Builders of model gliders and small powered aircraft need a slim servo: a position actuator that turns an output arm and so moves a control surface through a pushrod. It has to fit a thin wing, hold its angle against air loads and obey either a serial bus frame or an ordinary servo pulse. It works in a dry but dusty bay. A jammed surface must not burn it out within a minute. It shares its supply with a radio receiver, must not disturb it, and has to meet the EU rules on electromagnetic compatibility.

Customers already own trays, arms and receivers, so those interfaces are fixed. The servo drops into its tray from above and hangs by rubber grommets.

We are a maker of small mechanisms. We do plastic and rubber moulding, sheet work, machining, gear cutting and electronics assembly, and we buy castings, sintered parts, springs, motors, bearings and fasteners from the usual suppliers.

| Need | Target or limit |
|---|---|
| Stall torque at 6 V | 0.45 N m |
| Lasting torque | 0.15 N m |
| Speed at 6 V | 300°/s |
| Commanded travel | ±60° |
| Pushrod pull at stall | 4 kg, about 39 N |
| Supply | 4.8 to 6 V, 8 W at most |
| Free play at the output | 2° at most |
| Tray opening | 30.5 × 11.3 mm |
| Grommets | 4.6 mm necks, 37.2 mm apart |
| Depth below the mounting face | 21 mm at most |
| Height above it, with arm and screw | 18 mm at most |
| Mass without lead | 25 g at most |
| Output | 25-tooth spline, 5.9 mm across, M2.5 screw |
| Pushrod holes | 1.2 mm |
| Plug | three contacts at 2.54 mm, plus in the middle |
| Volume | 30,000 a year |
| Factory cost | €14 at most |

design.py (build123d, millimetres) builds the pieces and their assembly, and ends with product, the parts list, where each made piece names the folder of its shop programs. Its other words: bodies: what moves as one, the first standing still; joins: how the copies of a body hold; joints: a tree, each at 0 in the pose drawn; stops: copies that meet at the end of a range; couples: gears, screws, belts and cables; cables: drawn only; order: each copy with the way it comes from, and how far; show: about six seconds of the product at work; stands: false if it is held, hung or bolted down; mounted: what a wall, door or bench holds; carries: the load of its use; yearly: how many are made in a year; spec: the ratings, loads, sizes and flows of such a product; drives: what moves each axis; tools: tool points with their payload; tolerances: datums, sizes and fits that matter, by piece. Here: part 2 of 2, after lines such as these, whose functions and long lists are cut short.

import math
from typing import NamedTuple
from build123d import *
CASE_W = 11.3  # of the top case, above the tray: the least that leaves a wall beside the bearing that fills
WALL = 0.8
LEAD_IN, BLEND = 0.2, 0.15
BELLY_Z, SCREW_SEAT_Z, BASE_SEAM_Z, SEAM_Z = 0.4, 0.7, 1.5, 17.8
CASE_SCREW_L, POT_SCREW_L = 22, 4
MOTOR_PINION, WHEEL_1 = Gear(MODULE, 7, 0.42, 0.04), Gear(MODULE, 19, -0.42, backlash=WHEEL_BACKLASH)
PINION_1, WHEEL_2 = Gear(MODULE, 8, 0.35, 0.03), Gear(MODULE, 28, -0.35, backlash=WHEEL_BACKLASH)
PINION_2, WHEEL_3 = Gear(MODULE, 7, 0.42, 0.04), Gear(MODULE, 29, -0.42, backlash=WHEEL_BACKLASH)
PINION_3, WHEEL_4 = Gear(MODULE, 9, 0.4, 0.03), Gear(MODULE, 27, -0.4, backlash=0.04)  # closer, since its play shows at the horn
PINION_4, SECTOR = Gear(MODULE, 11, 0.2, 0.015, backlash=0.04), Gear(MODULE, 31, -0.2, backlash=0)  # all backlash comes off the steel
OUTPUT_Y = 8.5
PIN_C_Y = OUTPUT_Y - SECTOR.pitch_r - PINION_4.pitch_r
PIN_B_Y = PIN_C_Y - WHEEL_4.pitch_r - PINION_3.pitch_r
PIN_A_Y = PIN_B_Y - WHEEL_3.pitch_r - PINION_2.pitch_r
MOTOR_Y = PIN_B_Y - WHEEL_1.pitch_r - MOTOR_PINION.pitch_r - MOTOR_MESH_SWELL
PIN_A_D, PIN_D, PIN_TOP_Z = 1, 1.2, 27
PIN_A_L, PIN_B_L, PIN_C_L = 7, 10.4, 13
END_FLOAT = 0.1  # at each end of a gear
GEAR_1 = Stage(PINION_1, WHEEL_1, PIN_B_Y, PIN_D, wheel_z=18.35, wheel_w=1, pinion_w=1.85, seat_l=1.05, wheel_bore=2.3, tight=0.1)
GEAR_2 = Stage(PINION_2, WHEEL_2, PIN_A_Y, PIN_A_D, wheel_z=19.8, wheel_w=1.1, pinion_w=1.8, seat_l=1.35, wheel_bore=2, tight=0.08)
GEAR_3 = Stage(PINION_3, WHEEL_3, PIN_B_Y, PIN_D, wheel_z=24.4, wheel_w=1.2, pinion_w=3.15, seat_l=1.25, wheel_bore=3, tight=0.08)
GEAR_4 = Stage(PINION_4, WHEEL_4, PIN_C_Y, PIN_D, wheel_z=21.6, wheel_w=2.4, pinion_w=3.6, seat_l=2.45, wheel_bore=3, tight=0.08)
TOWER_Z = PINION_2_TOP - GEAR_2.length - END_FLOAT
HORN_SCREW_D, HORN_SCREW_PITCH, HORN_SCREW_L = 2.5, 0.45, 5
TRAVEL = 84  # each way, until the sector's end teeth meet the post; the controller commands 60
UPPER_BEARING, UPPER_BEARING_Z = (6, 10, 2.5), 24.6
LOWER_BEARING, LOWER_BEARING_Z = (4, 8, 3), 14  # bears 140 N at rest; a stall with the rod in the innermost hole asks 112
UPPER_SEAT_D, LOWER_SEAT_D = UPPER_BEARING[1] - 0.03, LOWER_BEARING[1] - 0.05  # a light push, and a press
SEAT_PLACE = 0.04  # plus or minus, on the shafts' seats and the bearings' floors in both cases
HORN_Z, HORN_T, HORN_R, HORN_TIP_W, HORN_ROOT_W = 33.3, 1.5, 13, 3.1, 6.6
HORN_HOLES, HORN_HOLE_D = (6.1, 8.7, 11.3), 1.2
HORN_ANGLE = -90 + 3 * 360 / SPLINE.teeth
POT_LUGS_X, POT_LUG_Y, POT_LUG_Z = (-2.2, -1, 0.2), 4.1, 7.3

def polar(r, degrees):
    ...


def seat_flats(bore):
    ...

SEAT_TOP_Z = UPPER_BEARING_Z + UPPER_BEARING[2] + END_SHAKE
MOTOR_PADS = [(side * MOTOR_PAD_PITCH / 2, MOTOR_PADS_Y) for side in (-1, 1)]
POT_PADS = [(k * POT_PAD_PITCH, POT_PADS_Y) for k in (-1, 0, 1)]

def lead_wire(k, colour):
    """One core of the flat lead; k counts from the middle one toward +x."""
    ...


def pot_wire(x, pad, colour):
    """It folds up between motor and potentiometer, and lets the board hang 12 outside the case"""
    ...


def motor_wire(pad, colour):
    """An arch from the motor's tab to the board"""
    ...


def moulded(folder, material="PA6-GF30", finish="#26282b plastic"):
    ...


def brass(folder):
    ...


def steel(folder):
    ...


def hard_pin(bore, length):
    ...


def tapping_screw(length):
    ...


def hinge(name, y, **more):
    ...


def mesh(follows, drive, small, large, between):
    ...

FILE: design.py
def seat_drawing(pins, bearing_d, bearing_z, floor_z):
    """A case's closer sizes, from the seam and pin C's seat. pins are (gear, z), pin C's first; each is gauged on the flat toward the output."""
    datum, *others = ([0, round(gear.y + seat_flats(gear.bore) / 2, 3), z] for gear, z in pins)
    bearing = [bearing_d / 2, OUTPUT_Y, bearing_z]
    faces = [*others, [bearing_d / 2 - LEAD_IN, OUTPUT_Y, floor_z]]
    return {"datums": [[(CASE_W - WALL) / 2, 0, SEAM_Z], datum, bearing],
            "features": [{"at": bearing, "position": 2 * SEAT_PLACE}, *({"at": at, "place": SEAT_PLACE} for at in faces)]}


def from_above(*copies, travel=20):
    return {"put": list(copies), "from": [0, 0, 1], "travel": travel}


def from_below(*copies, travel=25):
    return {"put": list(copies), "from": [0, 0, -1], "travel": travel}


MOTOR = "brushed DC motor 8 x 10 x 15, rare-earth magnets, 6 V, 1.4 A stalled, 29000 rpm, 2.5 mN m, knurled shaft, suppressed by a ring varistor"
POTENTIOMETER = "servo potentiometer 7 mm, 5 kOhm linear, 220 degrees, flatted shaft"
MR106, MR84 = "ball bearing MR106ZZ/W2.5 6 x 10 x 2.5", "ball bearing MR84ZZ 4 x 8 x 3"
STALL_TORQUE = 0.45  # N m, rated at 6 V; 2.5 mN m x 333 x 0.67 with greased teeth and pins, less 5% for the drop in lead and bridge, gives 0.53
ROD_X, ROD_Y = polar(HORN_HOLES[-1], HORN_ANGLE)
ROD_AT = [ROD_X, OUTPUT_Y + ROD_Y, HORN_Z - HORN_T / 2]
ROD_NEWTONS = round(1000 * STALL_TORQUE / HORN_HOLES[-1])

product = {
    "name": "Digital slim servo for radio-controlled models",
    "yearly": 30000,
    "pieces": {
        "Middle case": moulded("middle_case"),
        "Top case": moulded("top_case"),
        "Bottom cover": moulded("bottom_cover"),
        "Horn": moulded("horn", "acetal (POM)", "#303033 plastic"),
        "Wheel 1": moulded("wheel_1", "acetal (POM)", "#d8d8d4 plastic"),
        "Drive plate": moulded("drive_plate", "acetal (POM)", "#d8d8d4 plastic"),
        "Strain relief": moulded("strain_relief", "rubber EPDM", "black rubber"),
        "Label": {"folder": "label", "material": "PC", "finish": "#383b42 plastic"},
        "Board": {"folder": "board", "material": "FR4", "finish": "green plastic"},
        "Motor pinion": brass("motor_pinion"),
        "Wheel 2": brass("wheel_2"),
        "Wheel 3": brass("wheel_3"),
        "Wheel 4": brass("wheel_4"),
        "Output gear": brass("output_gear"),
        "Pinion 1": steel("pinion_1"),
        "Pinion 2": steel("pinion_2"),
        "Pinion 3": steel("pinion_3"),
        "Pinion 4": steel("pinion_4"),
        "Pin A": hard_pin(PIN_A_D, PIN_A_L),
        "Pin B": hard_pin(PIN_D, PIN_B_L),
        "Pin C": hard_pin(PIN_D, PIN_C_L),
        "Horn screw": {"bought": f"ISO7045 M{HORN_SCREW_D}x{HORN_SCREW_L}", "finish": "blackened steel"},  # with a locking patch
        "Case screw": tapping_screw(CASE_SCREW_L),
        "Potentiometer screw": tapping_screw(POT_SCREW_L),
        "Motor": {"bought": MOTOR, "material": "steel", "finish": "zinc steel", "grams": 4.9},
        "Motor shaft": {"bought": MOTOR, "material": "steel", "finish": "steel", "grams": 0.1},
        "Potentiometer": {"bought": POTENTIOMETER, "material": "PBT-GF30", "finish": "black plastic", "grams": 0.5},
        "Potentiometer shaft": {"bought": POTENTIOMETER, "material": "brass", "finish": "brass", "grams": 0.3},
        "Upper bearing outer ring": {"bought": MR106, "material": "bearing steel 100Cr6", "finish": "steel", "grams": 0.45},
        "Upper bearing inner ring": {"bought": MR106, "material": "bearing steel 100Cr6", "finish": "steel", "grams": 0.2},
        "Lower bearing outer ring": {"bought": MR84, "material": "bearing steel 100Cr6", "finish": "steel", "grams": 0.4},
        "Lower bearing inner ring": {"bought": MR84, "material": "bearing steel 100Cr6", "finish": "steel", "grams": 0.15},
        "Plug": {"bought": "servo plug, 3 contacts at 2.54 mm, keyed, 3 A", "material": "PA6", "finish": "black plastic", "grams": 0.5},
    },
    "bodies": {
        "frame": ["Middle case-1"],
        "output": ["Output gear-1", "Horn-1", "Horn screw-1", "Upper bearing inner ring-1", "Lower bearing inner ring-1", "Drive plate-1", "Potentiometer shaft-1"],
        **{f"gear {n}": [f"Pinion {n}-1", f"Wheel {n}-1"] for n in (4, 3, 2, 1)},
        "rotor": ["Motor shaft-1", "Motor pinion-1"],
    },
    "joins": [
        *[[f"Pinion {n}-1", f"Wheel {n}-1", "press"] for n in (1, 2, 3, 4)],
        *[[f"Pin {n}-1", case, "press"] for n in "ABC" for case in ("Middle case-1", "Top case-1")],
        ["Lower bearing outer ring-1", "Middle case-1", "press"],
        ["Upper bearing outer ring-1", "Top case-1", "press"],
        # the inner rings sit on k5 seats, and the motor's pinion on a knurl
        ["Output gear-1", "Lower bearing inner ring-1", "press"],
        ["Output gear-1", "Upper bearing inner ring-1", "press"],
        ["Motor shaft-1", "Motor pinion-1", "press"],
        ["Motor-1", "Middle case-1", "glue"],
        ["Label-1", "Top case-1", "glue"],
    ],
    "joints": [
        hinge("output", OUTPUT_Y, range=[-TRAVEL, TRAVEL]),
        hinge("gear 4", PIN_C_Y),
        hinge("gear 3", PIN_B_Y),
        hinge("gear 2", PIN_A_Y),
        hinge("gear 1", PIN_B_Y),
        hinge("rotor", MOTOR_Y),
    ],
    "stops": [{"joint": "output", "at": way * TRAVEL, "between": ["Output gear-1", "Middle case-1"]} for way in (-1, 1)],
    "couples": [
        mesh("gear 4", "output", PINION_4, SECTOR, ["Pinion 4-1", "Output gear-1"]),
        mesh("gear 3", "gear 4", PINION_3, WHEEL_4, ["Pinion 3-1", "Wheel 4-1"]),
        mesh("gear 2", "gear 3", PINION_2, WHEEL_3, ["Pinion 2-1", "Wheel 3-1"]),
        mesh("gear 1", "gear 2", PINION_1, WHEEL_2, ["Pinion 1-1", "Wheel 2-1"]),
        mesh("rotor", "gear 1", MOTOR_PINION, WHEEL_1, ["Motor pinion-1", "Wheel 1-1"]),
    ],
    "drives": [{"joint": "output", "by": ["Motor-1", "Motor shaft-1"], "rated": 0.15, "peak": STALL_TORQUE, "speed": 300, "brake": False}],
    # the payload is the pushrod's pull at stall, along the horn's plane, and no weight that hangs on it
    "tools": [{"on": "Horn-1", "at": ROD_AT, "payload_kg": 4}],
    # Supply: 4.8 to 6 V from the receiver, 1.3 A at stall, by the plug and the red (+) and black (-) cores to J1.
    # 3.3 V rail: regulator U2, 10 mA, for the controller U1 and the potentiometer.
    # Motor: two wires to M1 from the bridge Q1 to Q4 (5 A). U1 drives each of the four gates by itself, with dead time; both low sides together brake.
    # Potentiometer: three wires to RV1; its wiper goes to U1's converter.
    # Command: the white core carries bus frames or pulses to U1, and the settings both ways.
    # There is no holding brake and no stop button: without a signal U1 holds, or switches the bridge off.
    # U1 limits the speed to 300 degrees a second, and after 2 s of stall the drive to a third (1 W in the motor).
    # U1's program is loaded at the test pad and is no part of this design
    "cables": [
        *[lead_wire(k, colour) for k, colour in ((-1, "black"), (0, "red"), (1, "white"))],
        *[pot_wire(x, pad, colour) for x, pad, colour in zip(POT_LUGS_X, POT_PADS, ("blue", "yellow", "red"))],
        *[motor_wire(pad, colour) for pad, colour in zip(MOTOR_PADS, ("black", "red"))],
    ],
    "order": [
        {"put": ["Middle case-1"]},
        # each bearing is pressed by the ring that has the fit; an anvil in the sleeve backs the lower inner ring while the shaft goes in
        from_above("Lower bearing outer ring-1", "Lower bearing inner ring-1"),
        {"group": "output shaft", "steps": [{"put": ["Output gear-1"]}, from_above("Upper bearing outer ring-1", "Upper bearing inner ring-1")]},
        from_above("@output shaft", travel=25),
        # wheel 4 reaches into the output's neck, and wheel 1 under wheel 4: each slides in level, and is held there while its pin is pressed through
        {"group": "fourth gear", "steps": [{"put": ["Pinion 4-1"]}, from_above("Wheel 4-1")]},
        {"put": ["@fourth gear"], "path": [[0, -1.5, 0], [0, 0, 0.4], [0, -1.7, 0], [0, 0, 20]]},
        from_above("Pin C-1"),
        {"group": "first gear", "steps": [{"put": ["Wheel 1-1"]}, from_above("Pinion 1-1")]},
        {"put": ["@first gear"], "path": [[0, 0, END_FLOAT], [12, 0, 0]]},
        from_above("Pin A-1", "Pin B-1"),
        {"group": "second gear", "steps": [{"put": ["Wheel 2-1"]}, from_above("Pinion 2-1")]},
        from_above("@second gear"),
        {"group": "third gear", "steps": [{"put": ["Pinion 3-1"]}, from_above("Wheel 3-1")]},
        from_above("@third gear"),
        # teeth and pins get a PTFE gear grease, friction 0.12 or less, before the case is shut
        from_above("Top case-1"),
        # the relief is threaded on the lead and all wires are soldered on the bench; the board hangs beside the case until motor and potentiometer are fast
        {"group": "motor", "steps": [{"put": ["Motor-1", "Motor shaft-1"]}, from_above("Motor pinion-1")]},
        from_below("@motor"),
        # the output is set to neutral by its spline, and the plate square to the potentiometer's body
        {"group": "feedback", "steps": [{"put": ["Potentiometer-1", "Potentiometer shaft-1"]}, from_above("Drive plate-1")]},
        from_below("@feedback"),
        from_below("Potentiometer screw-1"),
        from_below("Board-1"),
        from_below("Strain relief-1"),
        from_above("Plug-1"),
        from_below("Bottom cover-1"),
        from_below(*[f"Case screw-{n}" for n in (1, 2, 3, 4)]),
        from_above("Label-1"),
        from_above("Horn-1"),
        from_above("Horn screw-1"),
    ],
    "show": [
        {"move": {"output": 60}, "seconds": 1},
        {"move": {"output": -60}, "seconds": 1.5},
        {"move": {"output": TRAVEL}, "seconds": 1.5},
        {"move": {"output": -TRAVEL}, "seconds": 1.5},
        {"move": {"output": 0}, "seconds": 1},
    ],
    "carries": [{"on": ["Horn-1"], "newtons": ROD_NEWTONS, "way": [*polar(1, HORN_ANGLE + 90), 0]}],
    "tolerances": {
        "Middle case": seat_drawing([(GEAR_4, SEAM_Z - 0.5), (GEAR_1, SEAM_Z - 0.5), (GEAR_2, TOWER_Z - 0.5)], LOWER_SEAT_D, LOWER_BEARING_Z + 1, LOWER_BEARING_Z),
        "Top case": seat_drawing([(gear, PIN_TOP_Z - 0.5) for gear in (GEAR_4, GEAR_3, GEAR_2)], UPPER_SEAT_D, UPPER_BEARING_Z + 1, SEAT_TOP_Z),
    },
    "stands": False,
    "mounted": ["Top case-1"],
    "spec": {
        "grams": 20.5,
        "volts": 6,
        "watts": 8,
        "loads": [{"joint": "output", "newton_metres": STALL_TORQUE}],
    },
}
